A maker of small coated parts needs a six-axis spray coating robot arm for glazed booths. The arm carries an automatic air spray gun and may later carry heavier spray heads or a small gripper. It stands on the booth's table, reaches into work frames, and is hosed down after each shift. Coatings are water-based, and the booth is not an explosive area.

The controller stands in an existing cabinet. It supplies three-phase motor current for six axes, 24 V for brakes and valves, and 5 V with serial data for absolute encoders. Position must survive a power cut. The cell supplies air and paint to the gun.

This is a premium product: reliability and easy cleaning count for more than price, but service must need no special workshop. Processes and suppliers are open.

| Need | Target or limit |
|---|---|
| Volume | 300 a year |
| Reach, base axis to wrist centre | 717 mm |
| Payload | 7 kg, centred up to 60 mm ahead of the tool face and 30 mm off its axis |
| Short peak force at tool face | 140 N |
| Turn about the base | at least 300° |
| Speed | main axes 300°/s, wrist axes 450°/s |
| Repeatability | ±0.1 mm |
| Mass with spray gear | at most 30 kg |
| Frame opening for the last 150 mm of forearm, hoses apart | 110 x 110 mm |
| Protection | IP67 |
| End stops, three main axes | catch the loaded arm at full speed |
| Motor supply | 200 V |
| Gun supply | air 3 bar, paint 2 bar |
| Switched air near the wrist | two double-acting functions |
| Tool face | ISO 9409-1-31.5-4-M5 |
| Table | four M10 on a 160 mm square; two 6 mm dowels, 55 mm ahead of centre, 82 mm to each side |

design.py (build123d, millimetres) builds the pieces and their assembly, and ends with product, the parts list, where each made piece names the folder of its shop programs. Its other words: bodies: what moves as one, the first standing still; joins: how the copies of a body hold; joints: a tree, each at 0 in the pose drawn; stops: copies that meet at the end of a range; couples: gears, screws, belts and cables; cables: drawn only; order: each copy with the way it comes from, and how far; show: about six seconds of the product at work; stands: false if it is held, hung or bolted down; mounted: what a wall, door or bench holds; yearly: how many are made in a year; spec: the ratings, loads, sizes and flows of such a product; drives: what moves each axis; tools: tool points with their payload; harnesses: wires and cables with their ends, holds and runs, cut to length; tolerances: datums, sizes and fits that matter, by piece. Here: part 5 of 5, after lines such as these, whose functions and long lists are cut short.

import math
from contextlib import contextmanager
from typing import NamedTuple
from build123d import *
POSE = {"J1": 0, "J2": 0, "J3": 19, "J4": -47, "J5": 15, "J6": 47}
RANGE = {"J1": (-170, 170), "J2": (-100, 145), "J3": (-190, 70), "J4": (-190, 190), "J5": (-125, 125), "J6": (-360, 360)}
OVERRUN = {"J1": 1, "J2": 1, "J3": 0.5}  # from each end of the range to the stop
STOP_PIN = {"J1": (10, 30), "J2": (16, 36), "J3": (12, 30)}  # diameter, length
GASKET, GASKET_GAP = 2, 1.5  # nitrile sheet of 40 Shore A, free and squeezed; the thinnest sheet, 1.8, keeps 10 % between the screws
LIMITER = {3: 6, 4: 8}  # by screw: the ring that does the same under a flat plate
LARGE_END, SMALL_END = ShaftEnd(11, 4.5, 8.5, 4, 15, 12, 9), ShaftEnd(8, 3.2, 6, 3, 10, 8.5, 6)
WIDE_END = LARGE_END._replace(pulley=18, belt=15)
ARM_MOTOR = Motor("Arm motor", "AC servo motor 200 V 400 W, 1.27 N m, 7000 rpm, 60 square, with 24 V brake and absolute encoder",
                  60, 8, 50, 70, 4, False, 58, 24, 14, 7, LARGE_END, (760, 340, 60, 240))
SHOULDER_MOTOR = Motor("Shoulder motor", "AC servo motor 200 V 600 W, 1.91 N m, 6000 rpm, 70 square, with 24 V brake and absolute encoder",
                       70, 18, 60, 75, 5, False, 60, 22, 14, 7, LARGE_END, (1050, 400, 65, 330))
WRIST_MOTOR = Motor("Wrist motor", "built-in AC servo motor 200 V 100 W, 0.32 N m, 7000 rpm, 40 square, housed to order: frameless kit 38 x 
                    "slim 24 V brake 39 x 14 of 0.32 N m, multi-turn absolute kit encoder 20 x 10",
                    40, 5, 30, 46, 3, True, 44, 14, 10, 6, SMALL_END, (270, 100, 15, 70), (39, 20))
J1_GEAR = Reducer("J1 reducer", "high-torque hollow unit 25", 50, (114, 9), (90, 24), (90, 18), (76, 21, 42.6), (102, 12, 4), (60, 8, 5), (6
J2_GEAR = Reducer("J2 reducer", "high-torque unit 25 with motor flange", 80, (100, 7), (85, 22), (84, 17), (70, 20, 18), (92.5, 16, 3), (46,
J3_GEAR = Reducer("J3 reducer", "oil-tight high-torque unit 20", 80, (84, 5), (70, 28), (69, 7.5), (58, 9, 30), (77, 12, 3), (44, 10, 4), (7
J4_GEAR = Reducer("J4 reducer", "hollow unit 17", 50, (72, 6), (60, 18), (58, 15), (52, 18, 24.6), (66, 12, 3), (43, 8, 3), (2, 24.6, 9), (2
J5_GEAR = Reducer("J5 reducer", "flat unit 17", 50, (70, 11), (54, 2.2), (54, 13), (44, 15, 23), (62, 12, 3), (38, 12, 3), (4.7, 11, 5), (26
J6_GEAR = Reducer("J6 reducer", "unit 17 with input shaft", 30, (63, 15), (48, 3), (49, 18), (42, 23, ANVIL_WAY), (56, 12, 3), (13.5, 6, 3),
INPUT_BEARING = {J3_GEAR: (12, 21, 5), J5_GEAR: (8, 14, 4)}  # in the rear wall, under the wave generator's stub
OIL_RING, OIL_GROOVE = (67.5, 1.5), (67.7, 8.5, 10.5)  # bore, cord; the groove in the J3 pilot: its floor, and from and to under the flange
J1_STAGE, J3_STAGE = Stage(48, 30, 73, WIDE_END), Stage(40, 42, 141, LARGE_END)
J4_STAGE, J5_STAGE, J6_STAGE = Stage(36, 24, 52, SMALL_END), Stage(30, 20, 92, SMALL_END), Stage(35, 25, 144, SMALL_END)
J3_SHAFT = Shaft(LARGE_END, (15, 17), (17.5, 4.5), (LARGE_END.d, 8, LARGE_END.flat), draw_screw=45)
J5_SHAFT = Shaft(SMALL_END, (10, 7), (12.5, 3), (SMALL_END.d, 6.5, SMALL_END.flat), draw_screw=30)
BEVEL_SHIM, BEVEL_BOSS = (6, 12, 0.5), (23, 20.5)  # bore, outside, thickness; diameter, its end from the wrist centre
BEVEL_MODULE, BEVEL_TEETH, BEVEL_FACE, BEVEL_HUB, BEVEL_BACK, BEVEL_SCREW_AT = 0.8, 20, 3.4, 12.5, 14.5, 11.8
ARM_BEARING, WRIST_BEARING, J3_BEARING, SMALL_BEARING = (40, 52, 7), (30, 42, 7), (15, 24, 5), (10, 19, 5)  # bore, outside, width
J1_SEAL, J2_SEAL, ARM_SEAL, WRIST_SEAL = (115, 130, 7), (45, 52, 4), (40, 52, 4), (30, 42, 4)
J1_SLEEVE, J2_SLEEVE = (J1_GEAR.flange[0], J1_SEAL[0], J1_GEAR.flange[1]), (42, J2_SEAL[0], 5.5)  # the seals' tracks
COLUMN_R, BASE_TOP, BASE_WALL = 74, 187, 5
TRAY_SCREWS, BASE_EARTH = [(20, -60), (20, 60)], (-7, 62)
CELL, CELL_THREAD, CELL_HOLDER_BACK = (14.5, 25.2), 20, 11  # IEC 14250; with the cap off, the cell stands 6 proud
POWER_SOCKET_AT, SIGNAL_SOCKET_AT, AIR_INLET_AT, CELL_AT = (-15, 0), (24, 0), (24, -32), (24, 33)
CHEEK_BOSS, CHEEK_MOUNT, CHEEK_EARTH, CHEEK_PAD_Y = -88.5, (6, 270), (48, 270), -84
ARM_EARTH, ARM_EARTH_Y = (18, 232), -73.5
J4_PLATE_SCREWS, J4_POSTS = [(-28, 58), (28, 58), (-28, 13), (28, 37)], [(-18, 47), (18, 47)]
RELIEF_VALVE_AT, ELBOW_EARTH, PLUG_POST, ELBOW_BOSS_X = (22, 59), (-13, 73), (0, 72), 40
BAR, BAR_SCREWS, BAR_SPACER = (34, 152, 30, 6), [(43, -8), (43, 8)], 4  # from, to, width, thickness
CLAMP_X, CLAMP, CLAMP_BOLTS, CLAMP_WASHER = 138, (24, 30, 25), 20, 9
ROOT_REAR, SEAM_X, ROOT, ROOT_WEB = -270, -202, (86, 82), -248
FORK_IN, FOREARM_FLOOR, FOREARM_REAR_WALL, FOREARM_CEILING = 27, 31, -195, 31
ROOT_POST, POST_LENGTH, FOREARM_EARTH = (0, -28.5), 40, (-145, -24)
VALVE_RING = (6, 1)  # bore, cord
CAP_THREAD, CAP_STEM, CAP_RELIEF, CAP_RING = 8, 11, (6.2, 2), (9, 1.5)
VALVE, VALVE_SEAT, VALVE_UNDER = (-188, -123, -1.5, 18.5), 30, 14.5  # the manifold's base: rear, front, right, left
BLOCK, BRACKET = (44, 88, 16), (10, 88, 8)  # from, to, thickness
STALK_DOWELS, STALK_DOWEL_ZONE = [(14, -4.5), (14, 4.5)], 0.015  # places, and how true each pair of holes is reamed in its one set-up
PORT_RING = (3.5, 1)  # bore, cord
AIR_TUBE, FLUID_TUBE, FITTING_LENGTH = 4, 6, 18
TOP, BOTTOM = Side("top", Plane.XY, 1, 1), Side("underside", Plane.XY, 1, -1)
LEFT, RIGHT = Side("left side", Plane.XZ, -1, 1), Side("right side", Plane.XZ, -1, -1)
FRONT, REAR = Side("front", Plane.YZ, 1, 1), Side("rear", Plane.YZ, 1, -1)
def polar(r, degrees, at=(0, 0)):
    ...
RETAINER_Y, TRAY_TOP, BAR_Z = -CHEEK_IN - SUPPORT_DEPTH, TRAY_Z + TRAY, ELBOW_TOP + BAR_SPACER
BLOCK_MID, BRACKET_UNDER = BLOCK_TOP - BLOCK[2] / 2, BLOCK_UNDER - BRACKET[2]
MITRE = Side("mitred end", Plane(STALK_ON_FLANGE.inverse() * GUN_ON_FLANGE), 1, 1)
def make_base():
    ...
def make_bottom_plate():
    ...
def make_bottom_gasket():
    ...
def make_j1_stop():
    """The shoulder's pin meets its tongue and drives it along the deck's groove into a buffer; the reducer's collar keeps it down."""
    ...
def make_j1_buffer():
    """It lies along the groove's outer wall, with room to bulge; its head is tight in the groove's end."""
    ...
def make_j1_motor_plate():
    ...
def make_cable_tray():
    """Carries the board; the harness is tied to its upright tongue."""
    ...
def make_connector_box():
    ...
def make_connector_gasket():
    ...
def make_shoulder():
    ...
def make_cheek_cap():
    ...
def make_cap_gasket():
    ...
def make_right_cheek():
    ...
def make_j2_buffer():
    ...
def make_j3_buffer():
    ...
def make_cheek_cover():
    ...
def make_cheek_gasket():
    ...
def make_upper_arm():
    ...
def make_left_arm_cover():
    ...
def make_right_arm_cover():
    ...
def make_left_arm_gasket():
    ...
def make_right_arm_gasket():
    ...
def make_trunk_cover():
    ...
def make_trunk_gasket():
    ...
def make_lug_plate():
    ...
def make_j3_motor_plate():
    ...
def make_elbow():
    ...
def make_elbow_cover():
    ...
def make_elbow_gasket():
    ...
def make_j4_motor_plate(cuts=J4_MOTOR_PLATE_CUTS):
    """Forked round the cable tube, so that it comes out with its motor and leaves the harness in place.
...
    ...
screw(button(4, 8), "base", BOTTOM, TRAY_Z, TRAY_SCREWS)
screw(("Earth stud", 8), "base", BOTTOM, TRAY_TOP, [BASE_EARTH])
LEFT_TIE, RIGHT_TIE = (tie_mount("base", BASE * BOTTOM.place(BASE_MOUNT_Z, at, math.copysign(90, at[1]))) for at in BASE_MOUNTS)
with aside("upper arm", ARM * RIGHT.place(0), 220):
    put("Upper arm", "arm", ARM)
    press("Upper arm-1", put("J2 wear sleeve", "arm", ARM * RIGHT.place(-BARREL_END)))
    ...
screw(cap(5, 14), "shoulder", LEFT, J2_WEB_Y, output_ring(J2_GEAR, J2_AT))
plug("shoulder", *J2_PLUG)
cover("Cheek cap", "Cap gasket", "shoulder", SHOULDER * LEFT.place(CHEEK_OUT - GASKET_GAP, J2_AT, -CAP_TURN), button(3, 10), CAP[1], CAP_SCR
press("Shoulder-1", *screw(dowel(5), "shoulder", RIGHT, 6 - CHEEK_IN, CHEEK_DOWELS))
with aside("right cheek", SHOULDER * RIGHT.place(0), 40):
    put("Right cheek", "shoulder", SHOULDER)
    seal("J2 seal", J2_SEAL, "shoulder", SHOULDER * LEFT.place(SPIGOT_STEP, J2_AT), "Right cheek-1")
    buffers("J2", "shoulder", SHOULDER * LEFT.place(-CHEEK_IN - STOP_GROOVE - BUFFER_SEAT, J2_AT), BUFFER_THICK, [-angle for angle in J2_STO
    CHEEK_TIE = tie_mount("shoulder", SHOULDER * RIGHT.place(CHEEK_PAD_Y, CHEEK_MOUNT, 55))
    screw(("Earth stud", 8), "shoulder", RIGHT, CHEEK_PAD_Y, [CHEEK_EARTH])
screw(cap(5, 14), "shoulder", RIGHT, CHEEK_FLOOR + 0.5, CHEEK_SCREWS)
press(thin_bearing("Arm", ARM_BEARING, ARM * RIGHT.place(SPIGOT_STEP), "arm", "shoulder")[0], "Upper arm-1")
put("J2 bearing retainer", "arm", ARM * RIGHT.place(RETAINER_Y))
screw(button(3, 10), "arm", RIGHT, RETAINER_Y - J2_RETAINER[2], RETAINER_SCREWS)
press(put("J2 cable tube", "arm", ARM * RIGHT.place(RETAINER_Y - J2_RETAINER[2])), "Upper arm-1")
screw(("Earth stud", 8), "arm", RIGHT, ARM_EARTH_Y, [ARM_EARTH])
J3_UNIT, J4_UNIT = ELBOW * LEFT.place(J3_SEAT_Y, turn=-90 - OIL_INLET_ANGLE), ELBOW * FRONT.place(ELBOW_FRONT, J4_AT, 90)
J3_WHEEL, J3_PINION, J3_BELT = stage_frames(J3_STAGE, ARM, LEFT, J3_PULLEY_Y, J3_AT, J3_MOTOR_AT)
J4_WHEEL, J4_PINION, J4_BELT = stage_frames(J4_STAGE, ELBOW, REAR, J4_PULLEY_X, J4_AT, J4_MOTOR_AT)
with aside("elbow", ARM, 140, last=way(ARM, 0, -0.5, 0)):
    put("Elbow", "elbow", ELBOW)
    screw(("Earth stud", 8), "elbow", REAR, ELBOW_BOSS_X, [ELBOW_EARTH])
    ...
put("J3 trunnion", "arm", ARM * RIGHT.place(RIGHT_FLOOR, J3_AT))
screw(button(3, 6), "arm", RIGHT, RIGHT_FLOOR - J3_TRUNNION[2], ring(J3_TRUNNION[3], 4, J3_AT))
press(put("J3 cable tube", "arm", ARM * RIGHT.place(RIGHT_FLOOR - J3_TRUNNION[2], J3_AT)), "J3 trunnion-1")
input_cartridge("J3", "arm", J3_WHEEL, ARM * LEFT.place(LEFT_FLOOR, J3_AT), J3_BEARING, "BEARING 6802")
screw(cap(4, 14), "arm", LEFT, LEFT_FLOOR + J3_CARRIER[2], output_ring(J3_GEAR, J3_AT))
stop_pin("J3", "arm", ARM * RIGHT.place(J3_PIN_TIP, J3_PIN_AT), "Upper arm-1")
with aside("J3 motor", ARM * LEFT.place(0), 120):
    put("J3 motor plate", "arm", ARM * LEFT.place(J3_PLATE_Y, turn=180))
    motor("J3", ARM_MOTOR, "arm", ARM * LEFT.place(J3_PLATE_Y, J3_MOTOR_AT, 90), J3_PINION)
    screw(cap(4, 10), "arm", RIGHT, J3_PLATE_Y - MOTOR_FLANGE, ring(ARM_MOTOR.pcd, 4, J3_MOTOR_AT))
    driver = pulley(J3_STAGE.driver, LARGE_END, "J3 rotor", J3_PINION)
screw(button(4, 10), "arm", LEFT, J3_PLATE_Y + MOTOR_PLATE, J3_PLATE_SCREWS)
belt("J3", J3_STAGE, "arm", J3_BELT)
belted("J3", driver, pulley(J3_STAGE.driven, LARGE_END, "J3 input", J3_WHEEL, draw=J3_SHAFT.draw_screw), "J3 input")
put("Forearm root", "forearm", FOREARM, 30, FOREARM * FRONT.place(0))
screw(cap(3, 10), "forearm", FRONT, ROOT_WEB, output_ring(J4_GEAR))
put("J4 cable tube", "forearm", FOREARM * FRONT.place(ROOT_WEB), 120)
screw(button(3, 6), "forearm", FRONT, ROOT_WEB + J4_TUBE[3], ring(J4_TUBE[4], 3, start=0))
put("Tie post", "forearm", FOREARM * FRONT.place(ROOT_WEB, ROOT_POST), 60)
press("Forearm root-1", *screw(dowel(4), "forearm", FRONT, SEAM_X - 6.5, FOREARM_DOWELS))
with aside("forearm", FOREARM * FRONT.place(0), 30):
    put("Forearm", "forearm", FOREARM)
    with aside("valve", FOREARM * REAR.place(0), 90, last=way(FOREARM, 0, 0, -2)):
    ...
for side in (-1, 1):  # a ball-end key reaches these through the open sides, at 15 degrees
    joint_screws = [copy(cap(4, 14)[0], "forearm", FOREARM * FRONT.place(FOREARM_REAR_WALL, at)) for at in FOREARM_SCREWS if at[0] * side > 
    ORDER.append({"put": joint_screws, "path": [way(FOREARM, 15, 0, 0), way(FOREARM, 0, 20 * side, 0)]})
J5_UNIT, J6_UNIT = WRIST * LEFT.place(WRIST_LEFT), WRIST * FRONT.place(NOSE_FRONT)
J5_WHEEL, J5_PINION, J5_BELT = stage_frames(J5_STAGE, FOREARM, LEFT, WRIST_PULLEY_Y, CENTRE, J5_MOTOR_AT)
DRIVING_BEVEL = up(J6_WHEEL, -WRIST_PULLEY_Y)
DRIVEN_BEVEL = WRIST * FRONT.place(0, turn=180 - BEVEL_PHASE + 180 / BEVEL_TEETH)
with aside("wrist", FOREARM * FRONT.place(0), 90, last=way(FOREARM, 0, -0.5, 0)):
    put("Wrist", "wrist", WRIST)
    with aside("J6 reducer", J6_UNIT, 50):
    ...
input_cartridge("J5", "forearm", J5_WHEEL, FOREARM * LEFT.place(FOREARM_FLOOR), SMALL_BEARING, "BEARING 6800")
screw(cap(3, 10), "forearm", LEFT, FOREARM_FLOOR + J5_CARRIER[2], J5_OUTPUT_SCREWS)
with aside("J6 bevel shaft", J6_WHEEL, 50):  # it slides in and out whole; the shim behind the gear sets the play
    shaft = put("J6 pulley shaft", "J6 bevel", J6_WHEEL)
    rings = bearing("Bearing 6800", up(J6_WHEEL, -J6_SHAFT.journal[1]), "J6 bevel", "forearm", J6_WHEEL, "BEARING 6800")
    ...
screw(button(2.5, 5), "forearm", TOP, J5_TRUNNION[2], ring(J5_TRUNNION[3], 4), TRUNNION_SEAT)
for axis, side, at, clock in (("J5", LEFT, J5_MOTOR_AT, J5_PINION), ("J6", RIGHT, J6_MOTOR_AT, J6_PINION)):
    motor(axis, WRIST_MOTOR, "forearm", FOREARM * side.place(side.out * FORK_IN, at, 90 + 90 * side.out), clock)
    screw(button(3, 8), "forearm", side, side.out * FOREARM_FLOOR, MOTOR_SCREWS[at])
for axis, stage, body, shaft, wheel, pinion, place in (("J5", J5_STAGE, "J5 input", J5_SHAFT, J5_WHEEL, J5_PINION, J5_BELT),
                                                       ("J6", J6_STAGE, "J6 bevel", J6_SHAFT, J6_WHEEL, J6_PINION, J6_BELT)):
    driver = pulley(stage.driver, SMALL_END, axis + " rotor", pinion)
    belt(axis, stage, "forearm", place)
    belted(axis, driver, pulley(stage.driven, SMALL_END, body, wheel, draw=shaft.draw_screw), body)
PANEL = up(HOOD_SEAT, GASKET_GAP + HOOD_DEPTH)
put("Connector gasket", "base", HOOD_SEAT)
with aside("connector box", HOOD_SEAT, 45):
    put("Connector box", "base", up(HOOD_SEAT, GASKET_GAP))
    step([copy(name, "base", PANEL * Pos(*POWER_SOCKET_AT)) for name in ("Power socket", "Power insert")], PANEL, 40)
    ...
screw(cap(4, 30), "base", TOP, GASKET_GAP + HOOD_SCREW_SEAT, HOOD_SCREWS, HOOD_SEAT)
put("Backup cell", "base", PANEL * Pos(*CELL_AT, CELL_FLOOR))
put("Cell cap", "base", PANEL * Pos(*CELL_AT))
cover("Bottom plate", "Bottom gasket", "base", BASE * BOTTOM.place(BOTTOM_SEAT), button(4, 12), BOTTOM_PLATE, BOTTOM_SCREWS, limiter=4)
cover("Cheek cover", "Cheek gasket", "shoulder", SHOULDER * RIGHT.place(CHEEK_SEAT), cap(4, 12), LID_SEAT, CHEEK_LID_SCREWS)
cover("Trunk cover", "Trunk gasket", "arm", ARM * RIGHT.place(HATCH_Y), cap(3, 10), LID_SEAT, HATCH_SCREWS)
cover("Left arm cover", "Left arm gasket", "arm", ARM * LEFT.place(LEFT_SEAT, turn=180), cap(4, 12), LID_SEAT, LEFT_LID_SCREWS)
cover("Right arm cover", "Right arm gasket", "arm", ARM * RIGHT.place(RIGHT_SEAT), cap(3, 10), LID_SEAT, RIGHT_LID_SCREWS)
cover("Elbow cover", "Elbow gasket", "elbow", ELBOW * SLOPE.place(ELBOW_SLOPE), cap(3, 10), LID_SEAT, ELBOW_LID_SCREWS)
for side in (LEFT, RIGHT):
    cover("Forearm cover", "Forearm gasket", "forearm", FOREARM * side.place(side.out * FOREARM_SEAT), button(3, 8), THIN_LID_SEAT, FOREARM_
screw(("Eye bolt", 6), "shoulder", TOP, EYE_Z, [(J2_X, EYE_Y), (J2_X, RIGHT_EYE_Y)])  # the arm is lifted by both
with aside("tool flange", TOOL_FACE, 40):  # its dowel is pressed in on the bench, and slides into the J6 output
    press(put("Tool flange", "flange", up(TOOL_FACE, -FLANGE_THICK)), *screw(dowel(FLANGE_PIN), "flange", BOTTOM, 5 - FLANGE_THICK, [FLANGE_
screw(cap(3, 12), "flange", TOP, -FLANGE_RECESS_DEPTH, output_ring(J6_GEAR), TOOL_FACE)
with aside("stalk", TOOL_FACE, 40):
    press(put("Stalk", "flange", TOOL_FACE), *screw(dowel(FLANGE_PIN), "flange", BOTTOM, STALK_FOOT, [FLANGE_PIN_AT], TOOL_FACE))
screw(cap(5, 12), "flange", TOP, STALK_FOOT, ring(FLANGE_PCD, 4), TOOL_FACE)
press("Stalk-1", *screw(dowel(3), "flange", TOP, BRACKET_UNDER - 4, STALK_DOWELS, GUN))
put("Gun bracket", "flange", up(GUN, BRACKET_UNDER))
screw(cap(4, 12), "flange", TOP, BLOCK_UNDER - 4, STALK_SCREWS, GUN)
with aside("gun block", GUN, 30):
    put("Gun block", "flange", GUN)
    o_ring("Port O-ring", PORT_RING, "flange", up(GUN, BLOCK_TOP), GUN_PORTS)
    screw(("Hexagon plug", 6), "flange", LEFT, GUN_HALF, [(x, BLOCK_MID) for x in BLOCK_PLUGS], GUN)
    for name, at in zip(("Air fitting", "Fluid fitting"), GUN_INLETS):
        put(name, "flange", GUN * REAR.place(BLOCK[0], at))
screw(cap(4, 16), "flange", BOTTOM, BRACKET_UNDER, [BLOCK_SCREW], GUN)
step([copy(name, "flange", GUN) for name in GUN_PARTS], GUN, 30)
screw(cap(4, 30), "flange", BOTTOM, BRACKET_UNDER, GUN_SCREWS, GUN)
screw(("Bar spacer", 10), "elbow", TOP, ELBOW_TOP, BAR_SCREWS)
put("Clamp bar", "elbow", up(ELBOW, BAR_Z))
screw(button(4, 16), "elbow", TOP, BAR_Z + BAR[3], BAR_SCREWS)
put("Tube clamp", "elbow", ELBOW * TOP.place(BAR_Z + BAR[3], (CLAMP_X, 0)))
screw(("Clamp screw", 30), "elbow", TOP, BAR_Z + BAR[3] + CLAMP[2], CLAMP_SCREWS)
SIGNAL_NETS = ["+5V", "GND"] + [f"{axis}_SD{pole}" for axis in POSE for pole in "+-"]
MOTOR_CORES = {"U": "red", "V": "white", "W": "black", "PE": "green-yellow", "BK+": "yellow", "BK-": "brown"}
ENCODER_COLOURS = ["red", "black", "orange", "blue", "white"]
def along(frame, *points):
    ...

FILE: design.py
def terminal(on, by, frame, at, out, **more):
    return {"on": on, "by": by, "at": point(frame, *at), "out": way(frame, *out)} | more


def panel_plug(name, by, at, **more):
    return terminal("Connector box-1", by, PANEL, (*at, -SOCKET_BACK), (0, 0, -1), drawn=name, **more)


def tie(on, frame, at, direction=(1, 0, 0)):
    return {"tie": on, "at": point(frame, *at), "along": way(frame, *direction)}


def coil(frame, side, radius, levels, start, end):
    """Points of a helix round a side's origin, from one angle to the other."""
    count = round(abs(end - start) / 45)
    return along(frame, *(side.point(levels[0] + (levels[1] - levels[0]) * k / count, polar(radius, start + (end - start) * k / count)) for k in range(count + 1)))


def earth_lug(stud_number, frame, side, level, at, out):
    return terminal(f"Earth stud-{stud_number}", "ring M4", frame, side.point(level, at), out, row=way(frame, *side.normal))


def bond(a, b):
    return ["PE", a, b, "AWG20 green-yellow flex PTFE 600 V"]


def motor_plugs(axes):
    plugs = {}
    for axis in axes:
        kind, place, parts = MOTORS[axis]
        for name, on, by, at in zip(("motor", "encoder"), parts[:2] if kind.kit else parts[1:3], ("Micro-Fit 2x3", "JST GH 5"), motor_sockets(kind)):
            plugs[f"{axis} {name}"] = terminal(on, by, place, at, (1, 0, 0), row=way(place, 0, 1, 0), keyed="by its label and the length of its branch")
    return plugs


MOTOR_LEADS = {SHOULDER_MOTOR: ("AWG20", 3.8), ARM_MOTOR: ("AWG22", 2.6), WRIST_MOTOR: ("AWG24", 0.9)}
ARM_AXES, WRIST_AXES = list(POSE)[:4], list(POSE)[4:]
VALVE_CORES = {"VALVE_COM": "grey", "VALVE_1A": "violet", "VALVE_1B": "pink", "VALVE_2A": "orange", "VALVE_2B": "green"}
ELBOW_PAIRS = {"wrist power": ("Micro-Fit 2x9", (9, 0, 65.5)), "wrist signal": ("Micro-Fit 2x5", (17, 0, 78.5)), "wrist air": ("fitting", (-2.5, 0, 73))}


def elbow_plugs(side):
    """One half of the plug pairs and of the hose union at which the two harnesses part; they are tied to a post."""
    return {name: terminal("Tie post-3", by, ELBOW, at, (0, side, 0), row=way(ELBOW, 1, 0, 0)) | ({"mates": "Arm." + name} if side > 0 else {})
            for name, (by, at) in ELBOW_PAIRS.items()}


def contacts(axis):
    """For each place that an axis's wires are plugged at, from the base onward: the six of its motor, then the five of its encoder."""
    k = list(POSE).index(axis)
    base = [f"power.{6 * k + pin}" for pin in range(1, 7)] + [f"board.{pin}" for pin in (1 + 2 * k, 2 + 2 * k, 25 + k, 14 + 2 * k, 13 + 2 * k)]
    unit = [f"{axis} motor.{pin}" for pin in range(1, 7)] + [f"{axis} encoder.{pin}" for pin in range(1, 6)]
    if axis in ARM_AXES:
        return base, unit
    k = WRIST_AXES.index(axis)
    return base, [f"wrist power.{6 * k + pin}" for pin in range(1, 7)] + [f"wrist signal.{5 * k + pin}" for pin in range(1, 6)], unit


def motor_wires(axes, leg):
    wires = []
    for axis in axes:
        (gauge, amps), pairs = MOTOR_LEADS[MOTORS[axis][0]], list(zip(*contacts(axis)[leg:leg + 2]))
        for ends, (core, colour) in zip(pairs, MOTOR_CORES.items()):
            size, load = ("AWG26", 0.3) if "BK" in core else (gauge, 0 if core == "PE" else amps)
            wires.append(["PE" if core == "PE" else f"{axis}_{core}", *ends, f"{size} {colour} flex PTFE 600 V", load])
        for ends, net, colour in zip(pairs[6:], ("+5V", "GND", "VBAT"), ENCODER_COLOURS):
            wires.append([net, *ends, f"AWG28 {colour} flex PTFE 600 V", 0.01 if net == "VBAT" else 0.08])
    return wires


def valve_wires(a, first, b, second):
    return [[net, f"{a}.{first + k}", f"{b}.{second + k}", f"AWG26 {colour} flex PTFE 600 V", 0.03] for k, (net, colour) in enumerate(VALVE_CORES.items())]


def data_pairs(axes, leg):
    """Each screen's drain is crimped with its encoder's GND wire; it isn't listed as a core."""
    cables = []
    for axis in axes:
        a, b = ([contact.split(".") for contact in place[-2:]] for place in contacts(axis)[leg:leg + 2])
        cores = [[f"{axis}_SD{pole}", near[1], far[1], colour, 0.01] for pole, near, far, colour in zip("+-", a, b, ENCODER_COLOURS[3:])]
        cables.append({"kind": "2x0.08 screened twisted pair, PTFE 600 V robot cable", "d": 1.8, "from": a[0][0], "to": b[0][0], "cores": cores})
    return cables


def hose(a, b):
    return {"kind": "PU hose 3x2", "d": 3, "from": a, "to": b}


J2_SPIRAL = [(0, -95, -29), (-16, -95, -13), (-10, -91, 4), (1, -78, 5), (5, -64, -3), (-2, -56, -17), (-22, -56, -20), (-37, -55, 0), (-31, -49, 27), (-12, -40, 50), (7, -36, 68)]
J3_LOOP = [(-8, -81, 275), (-20, -82, 310), (-21, -80, 332), (-12, -79, 346), (4, -79, 348), (19, -79, 336), (17, -79, 318), (1, -75, 319)]
J3_SPIRAL = [(-8, -60, -2), (0, -46, 9), (13, -34, 0), (14, -29, -18), (0, -29, -33), (-24, -29, -24), (-38, -29, 0), (-39, -27, 26), (-28, -24, 47)]
ARM_HARNESS = {
    "name": "Arm", "after": "Tie post-4",
    "ends": {
        "power": panel_plug("Power insert-1", "heavy-duty 42", POWER_SOCKET_AT, amps=10),
        "board": {"board": "Encoder board-1", "ref": "J2"},
        "base earth": earth_lug(1, BASE, BOTTOM, TRAY_TOP, BASE_EARTH, (0, -1, 0)),
        "cheek earth": earth_lug(2, SHOULDER, RIGHT, CHEEK_PAD_Y, CHEEK_EARTH, (-0.92, 0, 0.4)),
        "arm earth": earth_lug(3, ARM, RIGHT, ARM_EARTH_Y, ARM_EARTH, (0, 0, 1)),
        "elbow earth": earth_lug(4, ELBOW, REAR, ELBOW_BOSS_X, ELBOW_EARTH, (0, -1, 0)),
        "air in": terminal("Air inlet-1", "fitting", PANEL, (*AIR_INLET_AT, -SOCKET_BACK), (0, 0, -1)),
    } | motor_plugs(ARM_AXES) | elbow_plugs(-1),
    "holds": {
        "left": tie(*LEFT_TIE, (TIE_BRIDGE, 0, TIE_HEIGHT + 5.5), (0, 1, 0)),
        "tongue": tie("Tongue sleeve-1", BASE, (-0.5, 0, 86), (0, 0, 1)),
        "cheek": tie(*CHEEK_TIE, (TIE_BRIDGE, 0, TIE_HEIGHT + 5.3)),
        "trunk": tie(*TRUNK_TIE, (TIE_BRIDGE, 0, TIE_HEIGHT + 5.3)),
        "fork": tie(*FORK_TIE, (TIE_BRIDGE, 0, TIE_HEIGHT + 4.3)),
        "elbow": tie("Tie post-1", ELBOW, (-10, J4_POSTS[0][0] - 6.5, J4_POSTS[0][1] + 4)),
    },
    "runs": [
        {"via": ["power", 160, *along(BASE, (-100, 17, 70), (-92, 20, 44), (-78, 22, 18), (-55, 40, 24)), "left"], "cover": "braid"},
        {"via": ["left", 108, *along(BASE, (-6, 42, 32), (2, 18, 38), (0, 2, 62)), "tongue"], "cover": "braid"},
        ["left", 118, *along(BASE, (-12, 38, 26), (-9, 10, 22), (0, -14, 34), (0, -10, 54)), "J1 motor"],
        ["left", 62, *along(BASE, (-10, 45, 38), (-6, 34, 52)), "base earth"],
        ["board", 80, *along(BASE, (20, 0, 34), (6, 0, 38), (1, 0, 60)), "tongue"],
        ["board", 72, *along(BASE, (20, -6, 28), (2, -6, 24), (-7, 0, 36)), "J1 encoder"],
        ["tongue", 480, *along(SHOULDER, (0, 0, 140), (0, 0, 195), (-1, 2, 220), (4, -9, 240)), *coil(SHOULDER, TOP, 35, (232, 222), -35, 190),
         *along(SHOULDER, (-20, -38, 228), (-5, -68, 232), (-3, -88, 252)), "cheek"],
        {"via": ["cheek", 485, *along(ARM, (-37, -95, -28)), *coil(ARM, RIGHT, 35, (-95, -95), 180, -45), *along(ARM, *J2_SPIRAL), "trunk"], "cover": "braid"},
        ["cheek", 32, *along(SHOULDER, (14, -92, 281), (23, -88, 280)), "cheek earth"],
        ["trunk", 110, *along(ARM, (2, -32, 108), (-10, -24, 92), (-4, -22, 60)), "J2 motor"],
        ["trunk", 115, *along(ARM, (2, -38, 108), (-12, -38, 92), (-8, -38, 55)), "J2 encoder"],
        ["trunk", 70, *along(ARM, (6, -18, 118)), "J3 motor"],
        ["trunk", 65, *along(ARM, (6, -26, 122)), "J3 encoder"],
        ["trunk", 170, *along(ARM, (6, -36, 140), (0, -48, 178), (0, -76, 204)), "fork"],
        ["fork", 50, *along(ARM, (5, -78, 258), (15, -76, 258)), "arm earth"],
        {"via": ["fork", 450, *along(ARM, *J3_LOOP), *along(ELBOW, *J3_SPIRAL), "elbow"], "cover": "braid"},
        ["elbow", 85, *along(ELBOW, (8, -27, 47), (9, -21, 34), (-5, -11, 37), (-14, -3, 41)), "J4 motor"],
        ["elbow", 105, *along(ELBOW, (10, -29, 46), (6, -25, 29), (-13, -15, 33), (-26, -4, 38)), "J4 encoder"],
        ["elbow", 70, *along(ELBOW, (10, -28, 60), (22, -33, 73), (34, -34, 73)), "elbow earth"],
        ["elbow", 36, *along(ELBOW, (5, -21, 59)), "wrist power"],
        ["elbow", 55, *along(ELBOW, (8, -26, 59), (15, -20, 75)), "wrist signal"],
        ["elbow", 75, *along(ELBOW, (7, -30, 58), (4, -27, 72), (-2, -16, 73)), "wrist air"],
        ["air in", 165, *along(BASE, (-95, -24, 42), (-76, -16, 16), (-64, 16, 14), (-52, 42, 26)), "left"],
    ],
    "wires": motor_wires(POSE, 0) + valve_wires("power", 37, "wrist power", 13) + [
        ["PE", "power.PE", "base earth.1", "1.5 mm2 green-yellow"],
        bond("base earth.1", "cheek earth.1"), bond("cheek earth.1", "arm earth.1"), bond("arm earth.1", "elbow earth.1"), bond("elbow earth.1", "wrist power.18"),
    ],
    "cables": data_pairs(POSE, 0) + [hose("air in", "wrist air")],
}
WRIST_HARNESS = {
    "name": "Wrist", "after": "Tie post-4",
    "ends": {
        "earth": earth_lug(5, FOREARM, RIGHT, -FOREARM_FLOOR, FOREARM_EARTH, (0.8, 0, 0.6)),
        "valve": terminal("Valve manifold-1", "JST GH 5", FOREARM, (VALVE[0], *VALVE_SOCKET), (-1, 0, 0), row=way(FOREARM, 0, 1, 0), keyed="by the length of its branch"),
        "air out": terminal("Valve manifold-1", "fitting", FOREARM, (VALVE[0], *VALVE_INLET), (-1, 0, 0)),
    } | motor_plugs(WRIST_AXES) | elbow_plugs(1),
    "holds": {
        "elbow": tie("Tie post-2", ELBOW, (-8, J4_POSTS[1][0] - 6.3, J4_POSTS[1][1] - 3)),
        "root": tie("Tie post-4", FOREARM, (ROOT_WEB + POST_LENGTH - 4, 0, ROOT_POST[1] + 6.7), (0.2, -1, 0)),
    },
    "runs": [
        ["wrist power", 80, *along(ELBOW, (0, 22, 64), (-22, 22, 58), (-26, 14, 47)), "elbow"],
        ["wrist signal", 100, *along(ELBOW, (6, 24, 74), (-24, 24, 60), (-27, 14, 46)), "elbow"],
        ["wrist air", 80, *along(ELBOW, (-10, 18, 68), (-28, 20, 57), (-25, 13, 45)), "elbow"],
        ["elbow", 305, *along(ELBOW, (20, 1, 36), (50, 0, 35), (88, 0, 35)), *along(FOREARM, (-231, 6, -6)), *coil(FOREARM, FRONT, 21, (-228, -215), 310, -50), "root"],
        ["root", 110, *along(FOREARM, (-200, -12, -28), (-175, -10, -30), (-150, -10, -29), (-141, -12, -12)), "J5 motor"],
        ["root", 118, *along(FOREARM, (-200, -15, -28), (-175, -16, -30), (-150, -17, -29), (-136, -24, -12)), "J5 encoder"],
        ["root", 122, *along(FOREARM, (-198, -9, -28), (-175, 3, -30), (-145, 9, -30), (-131, 12, -17)), "J6 motor"],
        ["root", 122, *along(FOREARM, (-198, -9, -28), (-175, 7, -30), (-148, 18, -30), (-138, 23, -17)), "J6 encoder"],
        ["root", 125, *along(FOREARM, (-198, -9, -29), (-150, -5, -30), (-128, -16, -24), (-127, -28, -16)), "earth"],
        ["root", 90, *along(FOREARM, (-203, -17, -12), (-206, -8, 8), (-205, 8, 21)), "valve"],
        ["root", 82, *along(FOREARM, (-203, -19, -10), (-206, -9, 14)), "air out"],
    ],
    "wires": motor_wires(WRIST_AXES, 1) + valve_wires("wrist power", 13, "valve", 1) + [bond("wrist power.18", "earth.1")],
    "cables": data_pairs(WRIST_AXES, 1) + [hose("wrist air", "air out")],
}
SIGNAL_HARNESS = {
    "name": "Signal", "after": "J6 belt-1",
    "ends": {
        "socket": panel_plug("Signal socket-1", "M23 17", SIGNAL_SOCKET_AT),
        "cell": terminal("Cell holder-1", "lead", PANEL, (*CELL_AT, -CELL_HOLDER_BACK), (0, 0, -1), row=way(PANEL, 1, 0, 0), pitch=2),
        "board": {"board": "Encoder board-1", "ref": "J1"},
        "backup": {"board": "Encoder board-1", "ref": "J3"},
    },
    "holds": {"right": tie(*RIGHT_TIE, (TIE_BRIDGE, 0, TIE_HEIGHT + 2.5), (0, 1, 0))},
    "runs": [
        {"via": ["socket", 158, *along(BASE, (-100, -28, 88), (-88, -38, 66), (-76, -36, 26), (-50, -46, 28)), "right"], "cover": "twisted"},
        ["cell", 171, *along(BASE, (-92, -28, 108), (-78, -40, 90), (-70, -42, 40), (-50, -47, 32)), "right"],
        {"via": ["right", 112, *along(BASE, (0, -40, 26), (24, -18, 18), (35, -2, 26)), "board"], "cover": "twisted"},
        ["right", 105, *along(BASE, (5, -44, 30), (36, -26, 24), (46, -14, 32)), "backup"],
    ],
    "wires": [[net, f"socket.{pin}", f"board.{pin}", "AWG26 " + colour, 0.5 if pin < 3 else 0.01]
              for pin, (net, colour) in enumerate(zip(SIGNAL_NETS, ENCODER_COLOURS[:2] + 6 * ENCODER_COLOURS[3:]), 1)]
    + [["CELL", "cell.1", "backup.1", "AWG26 red", 0.001], ["GND", "cell.2", "backup.2", "AWG26 black", 0.001]],
}
# The gun's two tubes are tied together. They loop round the wrist and pass the clamp on their way to the cell's valve and pressure pot.
AIR_BOW, FLUID_BOW = [(496, -24, 570), (505, -32, 594), (522, -40, 594)], [(496, -38, 565), (505, -41, 586), (521, -44, 589)]
TUBE_LOOP = [(571, -63, 511), (536, -72, 436), (428, -78, 407), (346, -82, 430), (323, -83, 490),
             (334, -83, 554), (328, -78, 621), (305, -58, 671), (275, -21, 701)]
CLAMP_MIDDLE = ELBOW * Pos(CLAMP_X, 0, BAR_Z + BAR[3] + CLAMP[2] / 2)
TUBE_ENDS = {"valve": (-CLAMP[0], 0, 3), "pot": (-CLAMP[0], 0, -2)}
GUN_TUBES = {
    "name": "Gun tubes",
    "ends": {
        **{name: terminal(f"{name.title()} fitting-1", "fitting", GUN * REAR.place(BLOCK[0], at), (0, 0, FITTING_LENGTH), (0, 0, 1)) for name, at in zip(("air", "fluid"), GUN_INLETS)},
        **{name: {"by": "open", "body": "elbow", "at": point(CLAMP_MIDDLE, *at), "out": way(ELBOW, 1, 0, 0)} for name, at in TUBE_ENDS.items()},
    },
    "holds": {
        "first tie": {"at": point(BASE, 535, -47, 583), "along": way(BASE, 0.7, -0.2, -0.6)},
        "clamp": {"by": "Tube clamp-1", "at": point(CLAMP_MIDDLE), "along": way(ELBOW, 1, 0, 0)},
    },
    "runs": [["air", 112, *along(BASE, *AIR_BOW), "first tie"], ["fluid", 98, *along(BASE, *FLUID_BOW), "first tie"],
             {"via": ["first tie", 740, *along(BASE, *TUBE_LOOP), "clamp"], "cover": "white ties"},
             ["clamp", CLAMP[0] + 0.5, "valve"], ["clamp", CLAMP[0] + 0.3, "pot"]],
    "cables": [{"kind": "blue PU hose 4x2.5", "d": AIR_TUBE, "from": "air", "to": "valve"}, {"kind": "white PFA hose 6x4", "d": FLUID_TUBE, "from": "fluid", "to": "pot"}],
}
HARNESSES = [ARM_HARNESS, WRIST_HARNESS, SIGNAL_HARNESS, GUN_TUBES]
# Behind the clamp the tubes are the cell's: they hang free and pay out of its table, so they are only drawn
AIR_FALL = [(170, -24, 726), (96, -90, 696), (44, -114, 636), (66, -116, 570), (143, -88, 506), (259, -38, 429), (323, 12, 349),
            (301, 50, 290), (245, 60, 255), (189, 60, 221), (178, 60, 150), (182, 70, 40), (190, 130, 2)]
FLUID_FALL = [(171, -22, 719), (100, -84, 690), (49, -106, 634), (69, -108, 567), (147, -80, 508), (266, -30, 430), (330, 20, 349),
              (306, 60, 292), (244, 90, 272), (162, 125, 249), (85, 170, 161), (10, 210, 45), (-60, 235, 3)]
FALL_BODIES = 2 * ["elbow"] + 3 * ["arm"] + 3 * ["shoulder"] + 5 * ["base"]
CELL_TUBES = [{"d": d, "finish": finish, "through": [["elbow", point(CLAMP_MIDDLE, *TUBE_ENDS[end]), way(ELBOW, -1, 0, 0)], *map(list, zip(FALL_BODIES, along(BASE, *fall)))]}
              for d, finish, end, fall in ((AIR_TUBE, "#2f6fd0 plastic", "valve", AIR_FALL), (FLUID_TUBE, "white plastic", "pot", FLUID_FALL))]


# ======== Motion


def hinge(name, on, moves, frame):
    travel = {"range": [end - POSE[name] for end in RANGE[name]]} if name in RANGE else {}
    return {"name": name, "type": "hinge", "on": on, "moves": moves, "at": point(frame), "axis": way(frame)} | travel


def stops(axis, pin, *met):
    return [{"joint": axis, "at": end + sense * OVERRUN[axis] - POSE[axis], "between": [pin, stop]} for end, sense, stop in zip(RANGE[axis], (-1, 1), met)]

def geared(follows, axis, ratio, parts):
    moved = list(LINKS)[list(POSE).index(axis) + 1]
    return {"follows": follows, "drive": axis, "ratio": ratio, "between": [parts[2], next(part for part in parts if part in BODIES[moved])], "unit": True}


def drive(axis, rated, peak, speed):
    stator, _, _, rotor = MOTORS[axis][2]
    return {"joint": axis, "by": [stator, rotor], "rated": rated, "peak": peak, "speed": speed, "brake": True}


def copies(name, piece):
    return [place * piece for place in PLACES[name]]


if __name__ == "__main__":
    assembly = Compound(children=[
        *copies("Base", make_base()),  # Base
        *copies("J1 stop", make_j1_stop()),  # J1 stop
        *copies("J1 buffer", make_j1_buffer()),  # J1 buffer
        *copies("J2 buffer", make_j2_buffer()),  # J2 buffer
        *copies("J3 buffer", make_j3_buffer()),  # J3 buffer
        *copies("J2 bearing retainer", make_j2_bearing_retainer()),  # J2 bearing retainer
        *copies("J2 cable tube", make_j2_cable_tube()),  # J2 cable tube
        *copies("J3 cable tube", make_j3_cable_tube()),  # J3 cable tube
        *copies("Shoulder", make_shoulder()),  # Shoulder
        *copies("J1 cable tube", make_j1_cable_tube()),  # J1 cable tube
        *copies("J1 motor plate", make_j1_motor_plate()),  # J1 motor plate
        *copies("Cable tray", make_cable_tray()),  # Cable tray
        *copies("Encoder board", make_encoder_board()),  # Encoder board
        *copies("Upper arm", make_upper_arm()),  # Upper arm
        *copies("Lug plate", make_lug_plate()),  # Lug plate
        *copies("Cap gasket", make_cap_gasket()),  # Cap gasket
        *copies("Cheek cap", make_cheek_cap()),  # Cheek cap
        *copies("Right cheek", make_right_cheek()),  # Right cheek
        *copies("Elbow", make_elbow()),  # Elbow
        *copies("J4 motor plate", make_j4_motor_plate()),  # J4 motor plate
        *copies("J3 trunnion", make_j3_trunnion()),  # J3 trunnion
        *copies("J3 pulley shaft", make_j3_pulley_shaft()),  # J3 pulley shaft
        *copies("J3 bearing carrier", make_j3_bearing_carrier()),  # J3 bearing carrier
        *copies("J3 motor plate", make_j3_motor_plate()),  # J3 motor plate
        *copies("Forearm root", make_forearm_root()),  # Forearm root
        *copies("J4 cable tube", make_j4_cable_tube()),  # J4 cable tube
        *copies("Forearm", make_forearm()),  # Forearm
        *copies("Connector cap", make_connector_cap()),  # Connector cap
        *copies("Wrist", make_wrist()),  # Wrist
        *copies("J6 inner spacer", make_j6_inner_spacer()),  # J6 inner spacer
        *copies("J6 outer spacer", make_j6_outer_spacer()),  # J6 outer spacer
        *copies("J5 pulley shaft", make_j5_pulley_shaft()),  # J5 pulley shaft
        *copies("J5 bearing carrier", make_j5_bearing_carrier()),  # J5 bearing carrier
        *copies("J6 pulley shaft", make_j6_pulley_shaft()),  # J6 pulley shaft
        *copies("J5 trunnion", make_j5_trunnion()),  # J5 trunnion
        *copies("Connector gasket", make_connector_gasket()),  # Connector gasket
        *copies("Connector box", make_connector_box()),  # Connector box
        *copies("Bottom gasket", make_bottom_gasket()),  # Bottom gasket
        *copies("Bottom plate", make_bottom_plate()),  # Bottom plate
        *copies("Cheek gasket", make_cheek_gasket()),  # Cheek gasket
        *copies("Cheek cover", make_cheek_cover()),  # Cheek cover
        *copies("Trunk gasket", make_trunk_gasket()),  # Trunk gasket
        *copies("Trunk cover", make_trunk_cover()),  # Trunk cover
        *copies("Left arm gasket", make_left_arm_gasket()),  # Left arm gasket
        *copies("Left arm cover", make_left_arm_cover()),  # Left arm cover
        *copies("Right arm gasket", make_right_arm_gasket()),  # Right arm gasket
        *copies("Right arm cover", make_right_arm_cover()),  # Right arm cover
        *copies("Elbow gasket", make_elbow_gasket()),  # Elbow gasket
        *copies("Elbow cover", make_elbow_cover()),  # Elbow cover
        *copies("Forearm gasket", make_forearm_gasket()),  # Forearm gasket
        *copies("Forearm cover", make_forearm_cover()),  # Forearm cover
        *copies("Tool flange", make_tool_flange()),  # Tool flange
        *copies("Stalk", make_stalk()),  # Stalk
        *copies("Gun bracket", make_gun_bracket()),  # Gun bracket
        *copies("Gun block", make_gun_block()),  # Gun block
        *copies("Clamp bar", make_clamp_bar()),  # Clamp bar
        *copies("J1 seal", make_lip_seal(J1_SEAL)),  # J1 seal
        *copies("J1 stop pin", make_dowel(*STOP_PIN["J1"])),  # J1 stop pin
        *copies("J2 stop pin", make_dowel(*STOP_PIN["J2"])),  # J2 stop pin
        *copies("J3 stop pin", make_dowel(*STOP_PIN["J3"])),  # J3 stop pin
        *copies("J1 wear sleeve", make_wear_sleeve(*J1_SLEEVE)),  # J1 wear sleeve
        *copies("J1 reducer housing", make_reducer_housing(J1_GEAR)),  # J1 reducer housing
        *copies("J1 reducer flexspline", make_reducer_output(J1_GEAR)),  # J1 reducer flexspline
        *copies("J1 reducer wave generator", make_wave_generator(J1_GEAR)),  # J1 reducer wave generator
        *copies("Pulley 48x15", make_pulley(J1_STAGE.driven, WIDE_END, J1_GEAR.hollow)),  # Pulley 48x15
        *copies("Arm motor stator", make_motor_stator(ARM_MOTOR)),  # Arm motor stator
        *copies("Arm motor brake", make_motor_brake(ARM_MOTOR)),  # Arm motor brake
        *copies("Arm motor encoder", make_motor_encoder(ARM_MOTOR)),  # Arm motor encoder
        *copies("Arm motor rotor", make_motor_rotor(ARM_MOTOR)),  # Arm motor rotor
        *copies("Pulley 30x15", make_pulley(J1_STAGE.driver, WIDE_END)),  # Pulley 30x15
        *copies("J1 belt", make_belt(J1_STAGE)),  # J1 belt
        *copies("Board post", make_board_post()),  # Board post
        *copies("Tongue sleeve", make_tongue_sleeve()),  # Tongue sleeve
        *copies("Earth stud", make_button_screw(4, 8, washer=8)),  # Earth stud
        *copies("Tie mount", make_tie_mount()),  # Tie mount
        *copies("J2 reducer housing", make_reducer_housing(J2_GEAR)),  # J2 reducer housing
        *copies("J2 reducer flexspline", make_reducer_output(J2_GEAR)),  # J2 reducer flexspline
        *copies("J2 reducer wave generator", make_wave_generator(J2_GEAR)),  # J2 reducer wave generator
        *copies("Shoulder motor stator", make_motor_stator(SHOULDER_MOTOR)),  # Shoulder motor stator
        *copies("Shoulder motor brake", make_motor_brake(SHOULDER_MOTOR)),  # Shoulder motor brake
        *copies("Shoulder motor encoder", make_motor_encoder(SHOULDER_MOTOR)),  # Shoulder motor encoder
        *copies("Shoulder motor rotor", make_motor_rotor(SHOULDER_MOTOR)),  # Shoulder motor rotor
        *copies("Eye bolt", make_eye_bolt()),  # Eye bolt
        *copies("J2 wear sleeve", make_wear_sleeve(*J2_SLEEVE)),  # J2 wear sleeve
        *copies("J2 seal", make_lip_seal(J2_SEAL)),  # J2 seal
        *copies("Limiter ring 3", make_plain_ring(3.2, LIMITER[3], GASKET_GAP)),  # Limiter ring 3
        *copies("Limiter ring 4", make_plain_ring(4.2, LIMITER[4], GASKET_GAP)),  # Limiter ring 4
        *copies("Dowel 5x10", make_dowel(5, 10)),  # Dowel 5x10
        *copies("Arm bearing inner ring", make_bearing_ring(ARM_BEARING, outer=False)),  # Arm bearing inner ring
        *copies("Arm bearing outer ring", make_bearing_ring(ARM_BEARING, outer=True)),  # Arm bearing outer ring
        *copies("Arm seal", make_lip_seal(ARM_SEAL)),  # Arm seal
        *copies("Wrist motor stator", make_motor_stator(WRIST_MOTOR)),  # Wrist motor stator
        *copies("Wrist motor brake", make_motor_brake(WRIST_MOTOR)),  # Wrist motor brake
        *copies("Wrist motor encoder", make_motor_encoder(WRIST_MOTOR)),  # Wrist motor encoder
        *copies("Wrist motor rotor", make_motor_rotor(WRIST_MOTOR)),  # Wrist motor rotor
        *copies("Pulley 24x6", make_pulley(J4_STAGE.driver, SMALL_END)),  # Pulley 24x6
        *copies("Tie post", make_tie_post()),  # Tie post
        *copies("J4 reducer housing", make_reducer_housing(J4_GEAR)),  # J4 reducer housing
        *copies("J4 reducer flexspline", make_reducer_output(J4_GEAR)),  # J4 reducer flexspline
        *copies("J4 reducer wave generator", make_wave_generator(J4_GEAR)),  # J4 reducer wave generator
        *copies("Pulley 36x6", make_pulley(J4_STAGE.driven, SMALL_END, J4_GEAR.hollow)),  # Pulley 36x6
        *copies("J4 belt", make_belt(J4_STAGE)),  # J4 belt
        *copies("J3 reducer housing", make_reducer_housing(J3_GEAR)),  # J3 reducer housing
        *copies("J3 reducer flexspline", make_reducer_output(J3_GEAR)),  # J3 reducer flexspline
        *copies("J3 reducer wave generator", make_wave_generator(J3_GEAR)),  # J3 reducer wave generator
        *copies("J3 reducer input bearing", make_plain_ring(*INPUT_BEARING[J3_GEAR])),  # J3 reducer input bearing
        *copies("Oil plug", make_sealing_plug(4, 4)),  # Oil plug
        *copies("Oil O-ring", make_o_ring(OIL_RING)),  # Oil O-ring
        *copies("Relief valve", make_relief_valve()),  # Relief valve
        *copies("Bearing 6802 inner ring", make_bearing_ring(J3_BEARING, outer=False)),  # Bearing 6802 inner ring
        *copies("Bearing 6802 outer ring", make_bearing_ring(J3_BEARING, outer=True)),  # Bearing 6802 outer ring
        *copies("Pulley 40x9", make_pulley(J3_STAGE.driven, LARGE_END, outboard=True)),  # Pulley 40x9
        *copies("Pulley 42x9", make_pulley(J3_STAGE.driver, LARGE_END)),  # Pulley 42x9
        *copies("J3 belt", make_belt(J3_STAGE)),  # J3 belt
        *copies("Dowel 4x10", make_dowel(4, 10)),  # Dowel 4x10
        *copies("Dowel 3x10", make_dowel(3, 10)),  # Dowel 3x10
        *copies("Valve manifold", make_valve_manifold()),  # Valve manifold
        *copies("Valve O-ring", make_o_ring(VALVE_RING)),  # Valve O-ring
        *copies("Manifold screw", make_sealing_plug(5, 12)),  # Manifold screw
        *copies("Port plug", make_sealing_plug(5, 5)),  # Port plug
        *copies("Exhaust silencer", make_sealing_plug(5, 5, bore=2)),  # Exhaust silencer
        *copies("Cap O-ring", make_o_ring(CAP_RING)),  # Cap O-ring
        *copies("J6 reducer housing", make_reducer_housing(J6_GEAR)),  # J6 reducer housing
        *copies("J6 reducer flexspline", make_reducer_output(J6_GEAR)),  # J6 reducer flexspline
        *copies("J6 reducer wave generator", make_wave_generator(J6_GEAR)),  # J6 reducer wave generator
        *copies("Bearing 6800 inner ring", make_bearing_ring(SMALL_BEARING, outer=False)),  # Bearing 6800 inner ring
        *copies("Bearing 6800 outer ring", make_bearing_ring(SMALL_BEARING, outer=True)),  # Bearing 6800 outer ring
        *copies("Mitre gear", make_mitre_gear()),  # Mitre gear
        *copies("J5 reducer housing", make_reducer_housing(J5_GEAR)),  # J5 reducer housing
        *copies("J5 reducer flexspline", make_reducer_output(J5_GEAR)),  # J5 reducer flexspline
        *copies("J5 reducer wave generator", make_wave_generator(J5_GEAR)),  # J5 reducer wave generator
        *copies("J5 reducer input bearing", make_plain_ring(*INPUT_BEARING[J5_GEAR])),  # J5 reducer input bearing
        *copies("Wrist bearing inner ring", make_bearing_ring(WRIST_BEARING, outer=False)),  # Wrist bearing inner ring
        *copies("Wrist bearing outer ring", make_bearing_ring(WRIST_BEARING, outer=True)),  # Wrist bearing outer ring
        *copies("Wrist seal", make_lip_seal(WRIST_SEAL)),  # Wrist seal
        *copies("Grease plug", make_sealing_plug(4, 4)),  # Grease plug
        *copies("Bevel shim", make_plain_ring(*BEVEL_SHIM)),  # Bevel shim
        *copies("Pulley 20x6", make_pulley(J5_STAGE.driver, SMALL_END)),  # Pulley 20x6
        *copies("Pulley 30x6", make_pulley(J5_STAGE.driven, SMALL_END, outboard=True)),  # Pulley 30x6
        *copies("J5 belt", make_belt(J5_STAGE)),  # J5 belt
        *copies("Pulley 25x6", make_pulley(J6_STAGE.driver, SMALL_END)),  # Pulley 25x6
        *copies("Pulley 35x6", make_pulley(J6_STAGE.driven, SMALL_END, outboard=True)),  # Pulley 35x6
        *copies("J6 belt", make_belt(J6_STAGE)),  # J6 belt
        *copies("Power socket", make_power_socket()),  # Power socket
        *copies("Power insert", make_power_insert()),  # Power insert
        *copies("Air inlet", make_air_inlet()),  # Air inlet
        *copies("Signal socket", make_signal_socket()),  # Signal socket
        *copies("Cell holder", make_cell_holder()),  # Cell holder
        *copies("Backup cell", make_backup_cell()),  # Backup cell
        *copies("Cell cap", make_cell_cap()),  # Cell cap
        *copies("Port O-ring", make_o_ring(PORT_RING)),  # Port O-ring
        *copies("Hexagon plug", make_hexagon_plug()),  # Hexagon plug
        *copies("Air fitting", make_fitting(AIR_TUBE)),  # Air fitting
        *copies("Fluid fitting", make_fitting(FLUID_TUBE)),  # Fluid fitting
        *copies("Gun body", make_gun_body()),  # Gun body
        *copies("Gun cylinder", make_gun_cylinder()),  # Gun cylinder
        *copies("Gun knob", make_gun_knob()),  # Gun knob
        *copies("Air cap ring", make_air_cap_ring()),  # Air cap ring
        *copies("Air cap", make_air_cap()),  # Air cap
        *copies("Clamp screw", make_cap_screw(4, 30, CLAMP_WASHER)),  # Clamp screw
        *copies("Bar spacer", make_bar_spacer()),  # Bar spacer
        *copies("Tube clamp", make_tube_clamp()),  # Tube clamp
        *copies("Button screw M2.5x5", make_button_screw(2.5, 5)),  # Button screw M2.5x5
        *copies("Button screw M3x10", make_button_screw(3, 10)),  # Button screw M3x10
        *copies("Button screw M3x12", make_button_screw(3, 12)),  # Button screw M3x12
        *copies("Button screw M3x25", make_button_screw(3, 25)),  # Button screw M3x25
        *copies("Button screw M3x6", make_button_screw(3, 6)),  # Button screw M3x6
        *copies("Button screw M3x8", make_button_screw(3, 8)),  # Button screw M3x8
        *copies("Button screw M4x10", make_button_screw(4, 10)),  # Button screw M4x10
        *copies("Button screw M4x12", make_button_screw(4, 12)),  # Button screw M4x12
        *copies("Button screw M4x16", make_button_screw(4, 16)),  # Button screw M4x16
        *copies("Button screw M4x8", make_button_screw(4, 8)),  # Button screw M4x8
        *copies("Button screw M6x10", make_button_screw(6, 10)),  # Button screw M6x10
        *copies("Cap screw M3x10", make_cap_screw(3, 10)),  # Cap screw M3x10
        *copies("Cap screw M3x12", make_cap_screw(3, 12)),  # Cap screw M3x12
        *copies("Cap screw M3x16", make_cap_screw(3, 16)),  # Cap screw M3x16
        *copies("Cap screw M3x20", make_cap_screw(3, 20)),  # Cap screw M3x20
        *copies("Cap screw M4x10", make_cap_screw(4, 10)),  # Cap screw M4x10
        *copies("Cap screw M4x12", make_cap_screw(4, 12)),  # Cap screw M4x12
        *copies("Cap screw M4x14", make_cap_screw(4, 14)),  # Cap screw M4x14
        *copies("Cap screw M4x16", make_cap_screw(4, 16)),  # Cap screw M4x16
        *copies("Cap screw M4x30", make_cap_screw(4, 30)),  # Cap screw M4x30
        *copies("Cap screw M5x12", make_cap_screw(5, 12)),  # Cap screw M5x12
        *copies("Cap screw M5x14", make_cap_screw(5, 14)),  # Cap screw M5x14
        *copies("End screw M3", make_button_screw(SMALL_END.screw, 2 * SMALL_END.screw, SMALL_END.washer)),  # End screw M3
        *copies("End screw M4", make_button_screw(LARGE_END.screw, 2 * LARGE_END.screw, LARGE_END.washer)),  # End screw M4
        *copies("Draw screw M3", make_button_screw(SMALL_END.screw, J5_SHAFT.draw_screw, SMALL_END.washer)),  # Draw screw M3
        *copies("Draw screw M4", make_button_screw(LARGE_END.screw, J3_SHAFT.draw_screw, LARGE_END.washer)),  # Draw screw M4
        *copies("Set screw M3x3", make_set_screw(3, 3)),  # Set screw M3x3
    ])

product = {
    "name": "Six-axis spray coating robot arm",
    "yearly": 300,

    "pieces": PIECES,
    "bodies": BODIES,
    "joins": JOINS,
    "joints": [
        hinge("J1", "base", "shoulder", up(SHOULDER, BASE_TOP)),
        hinge("J2", "shoulder", "arm", ARM * LEFT.place(0)),
        hinge("J3", "arm", "elbow", ELBOW * LEFT.place(0)),
        hinge("J4", "elbow", "forearm", J4_UNIT),
        hinge("J5", "forearm", "wrist", WRIST * LEFT.place(0)),
        hinge("J6", "wrist", "flange", J6_UNIT),
        hinge("J1 input", "base", "J1 input", J1_WHEEL * OVER),
        hinge("J3 input", "arm", "J3 input", J3_WHEEL),
        hinge("J4 input", "elbow", "J4 input", J4_WHEEL * OVER),
        hinge("J5 input", "forearm", "J5 input", J5_WHEEL),
        hinge("J6 input", "wrist", "J6 input", up(DRIVEN_BEVEL, BEVEL_BACK)),
        hinge("J6 bevel", "wrist", "J6 bevel", up(DRIVING_BEVEL, BEVEL_BACK)),
        *(hinge(axis + " rotor", on, axis + " rotor", MOTORS[axis][1]) for axis, on in zip(POSE, ("base", "arm", "arm", "elbow", "forearm", "forearm"))),
    ],
    "stops": [
        *stops("J1", "J1 stop pin-1", "J1 stop-1", "J1 stop-1"),
        *stops("J2", "J2 stop pin-1", "J2 buffer-1", "J2 buffer-2"),
        *stops("J3", "J3 stop pin-1", "J3 buffer-1", "J3 buffer-2"),
    ],
    "couples": [
        geared("J1 input", "J1", J1_GEAR.ratio + 1, J1_PARTS),
        geared("J2 rotor", "J2", J2_GEAR.ratio, J2_PARTS),
        geared("J3 input", "J3", J3_GEAR.ratio + 1, J3_PARTS),
        geared("J4 input", "J4", -J4_GEAR.ratio, J4_PARTS),
        geared("J5 input", "J5", J5_GEAR.ratio + 1, J5_PARTS),
        geared("J6 input", "J6", -J6_GEAR.ratio, J6_PARTS),
        {"follows": "J6 bevel", "drive": "J6 input", "ratio": -1, "between": ["Mitre gear-2", "Mitre gear-1"]},
        *BELTS,  # the J6 belt also turns with J5, which only the J6 drive states
    ],
    # Overall ratios 81.6, 80, 77.1, 75, 76.5 and 42. Rated: the motor's torque at 70 % efficiency, or the reducer's limit for
    # average torque (72, 113, 61, 26, 18, 12) where that is less. Peak: the reducer's limit for starting and stopping.
    # At top speed the reducers turn at 3825, 5070, 7020, 4580, 4630 and 5000 rpm. Grease allows 5600 (size 25) and 7300 (size 17);
    # J3 (size 20) runs in oil, which allows 10000.
    "drives": [
        drive("J1", 72, 127, 450),
        drive("J2", 107, 178, 380),
        drive("J3", 61, 96, 520),
        drive("J4", 16.8, 34, 550),
        drive("J5", 17.1, 23, 545),
        drive("J6", 9.4, 16, 1000) | {"with": "J5"},
    ],
    "tools": [{"on": "Tool flange-1", "at": point(FLANGE), "payload_kg": 7}],
    "tolerances": {name: {"features": [{"at": list(side.point(level, at)), "position": STALK_DOWEL_ZONE} for at in STALK_DOWELS]}
                   for name, side, level in (("Stalk", MITRE, BRACKET_UNDER - 2), ("Gun bracket", TOP, BRACKET[2] / 2))},
    "harnesses": HARNESSES,
    "cables": CELL_TUBES,
    "order": ORDER,
    "show": [
        {"move": {"J1": -35, "J2": 18, "J3": -8, "J4": 47, "J5": -7, "J6": -47}, "seconds": 0.8},
        {"move": {"J1": 35}, "seconds": 1, "steady": True},
        {"move": {"J2": 32, "J3": -26, "J5": -3}, "seconds": 0.4},
        {"move": {"J1": -35}, "seconds": 1, "steady": True},
        {"move": {"J1": -86, "J2": 5, "J3": -5, "J4": 10, "J5": -60, "J6": -20}, "seconds": 0.7},
        {"move": {"J1": 86, "J4": 84, "J6": -74}, "seconds": 1.5, "steady": True},
        {"move": {axis: 0 for axis in POSE}, "seconds": 0.8},
    ],
    "stands": False,
    "mounted": ["Base-1"],
    "spec": {
        "grams": 25700,  # 25 kg arm, and an estimated 0.7 kg of spray gear
        "volts": 200, "watts": 500, "ip": 67,
        "loads": [{"on": "Tool flange-1", "newtons": 140, "way": [0, 0, -1], "at": point(FLANGE)}],  # the payload at 2 g
        "mates": [["Tool flange-1", "PCD 31.5"]],
        "flows": [{"of": "air", "bar": 3, "in": point(GUN, BLOCK[0] - 12, *GUN_INLETS[0]), "out": point(GUN, GUN_TIP - 4, 2.9, 0)},
                  {"of": "paint", "bar": 2, "in": point(GUN, BLOCK[0] - 12, *GUN_INLETS[1]), "out": point(GUN, GUN_TIP - 4, 0, 0)}],
    },
}
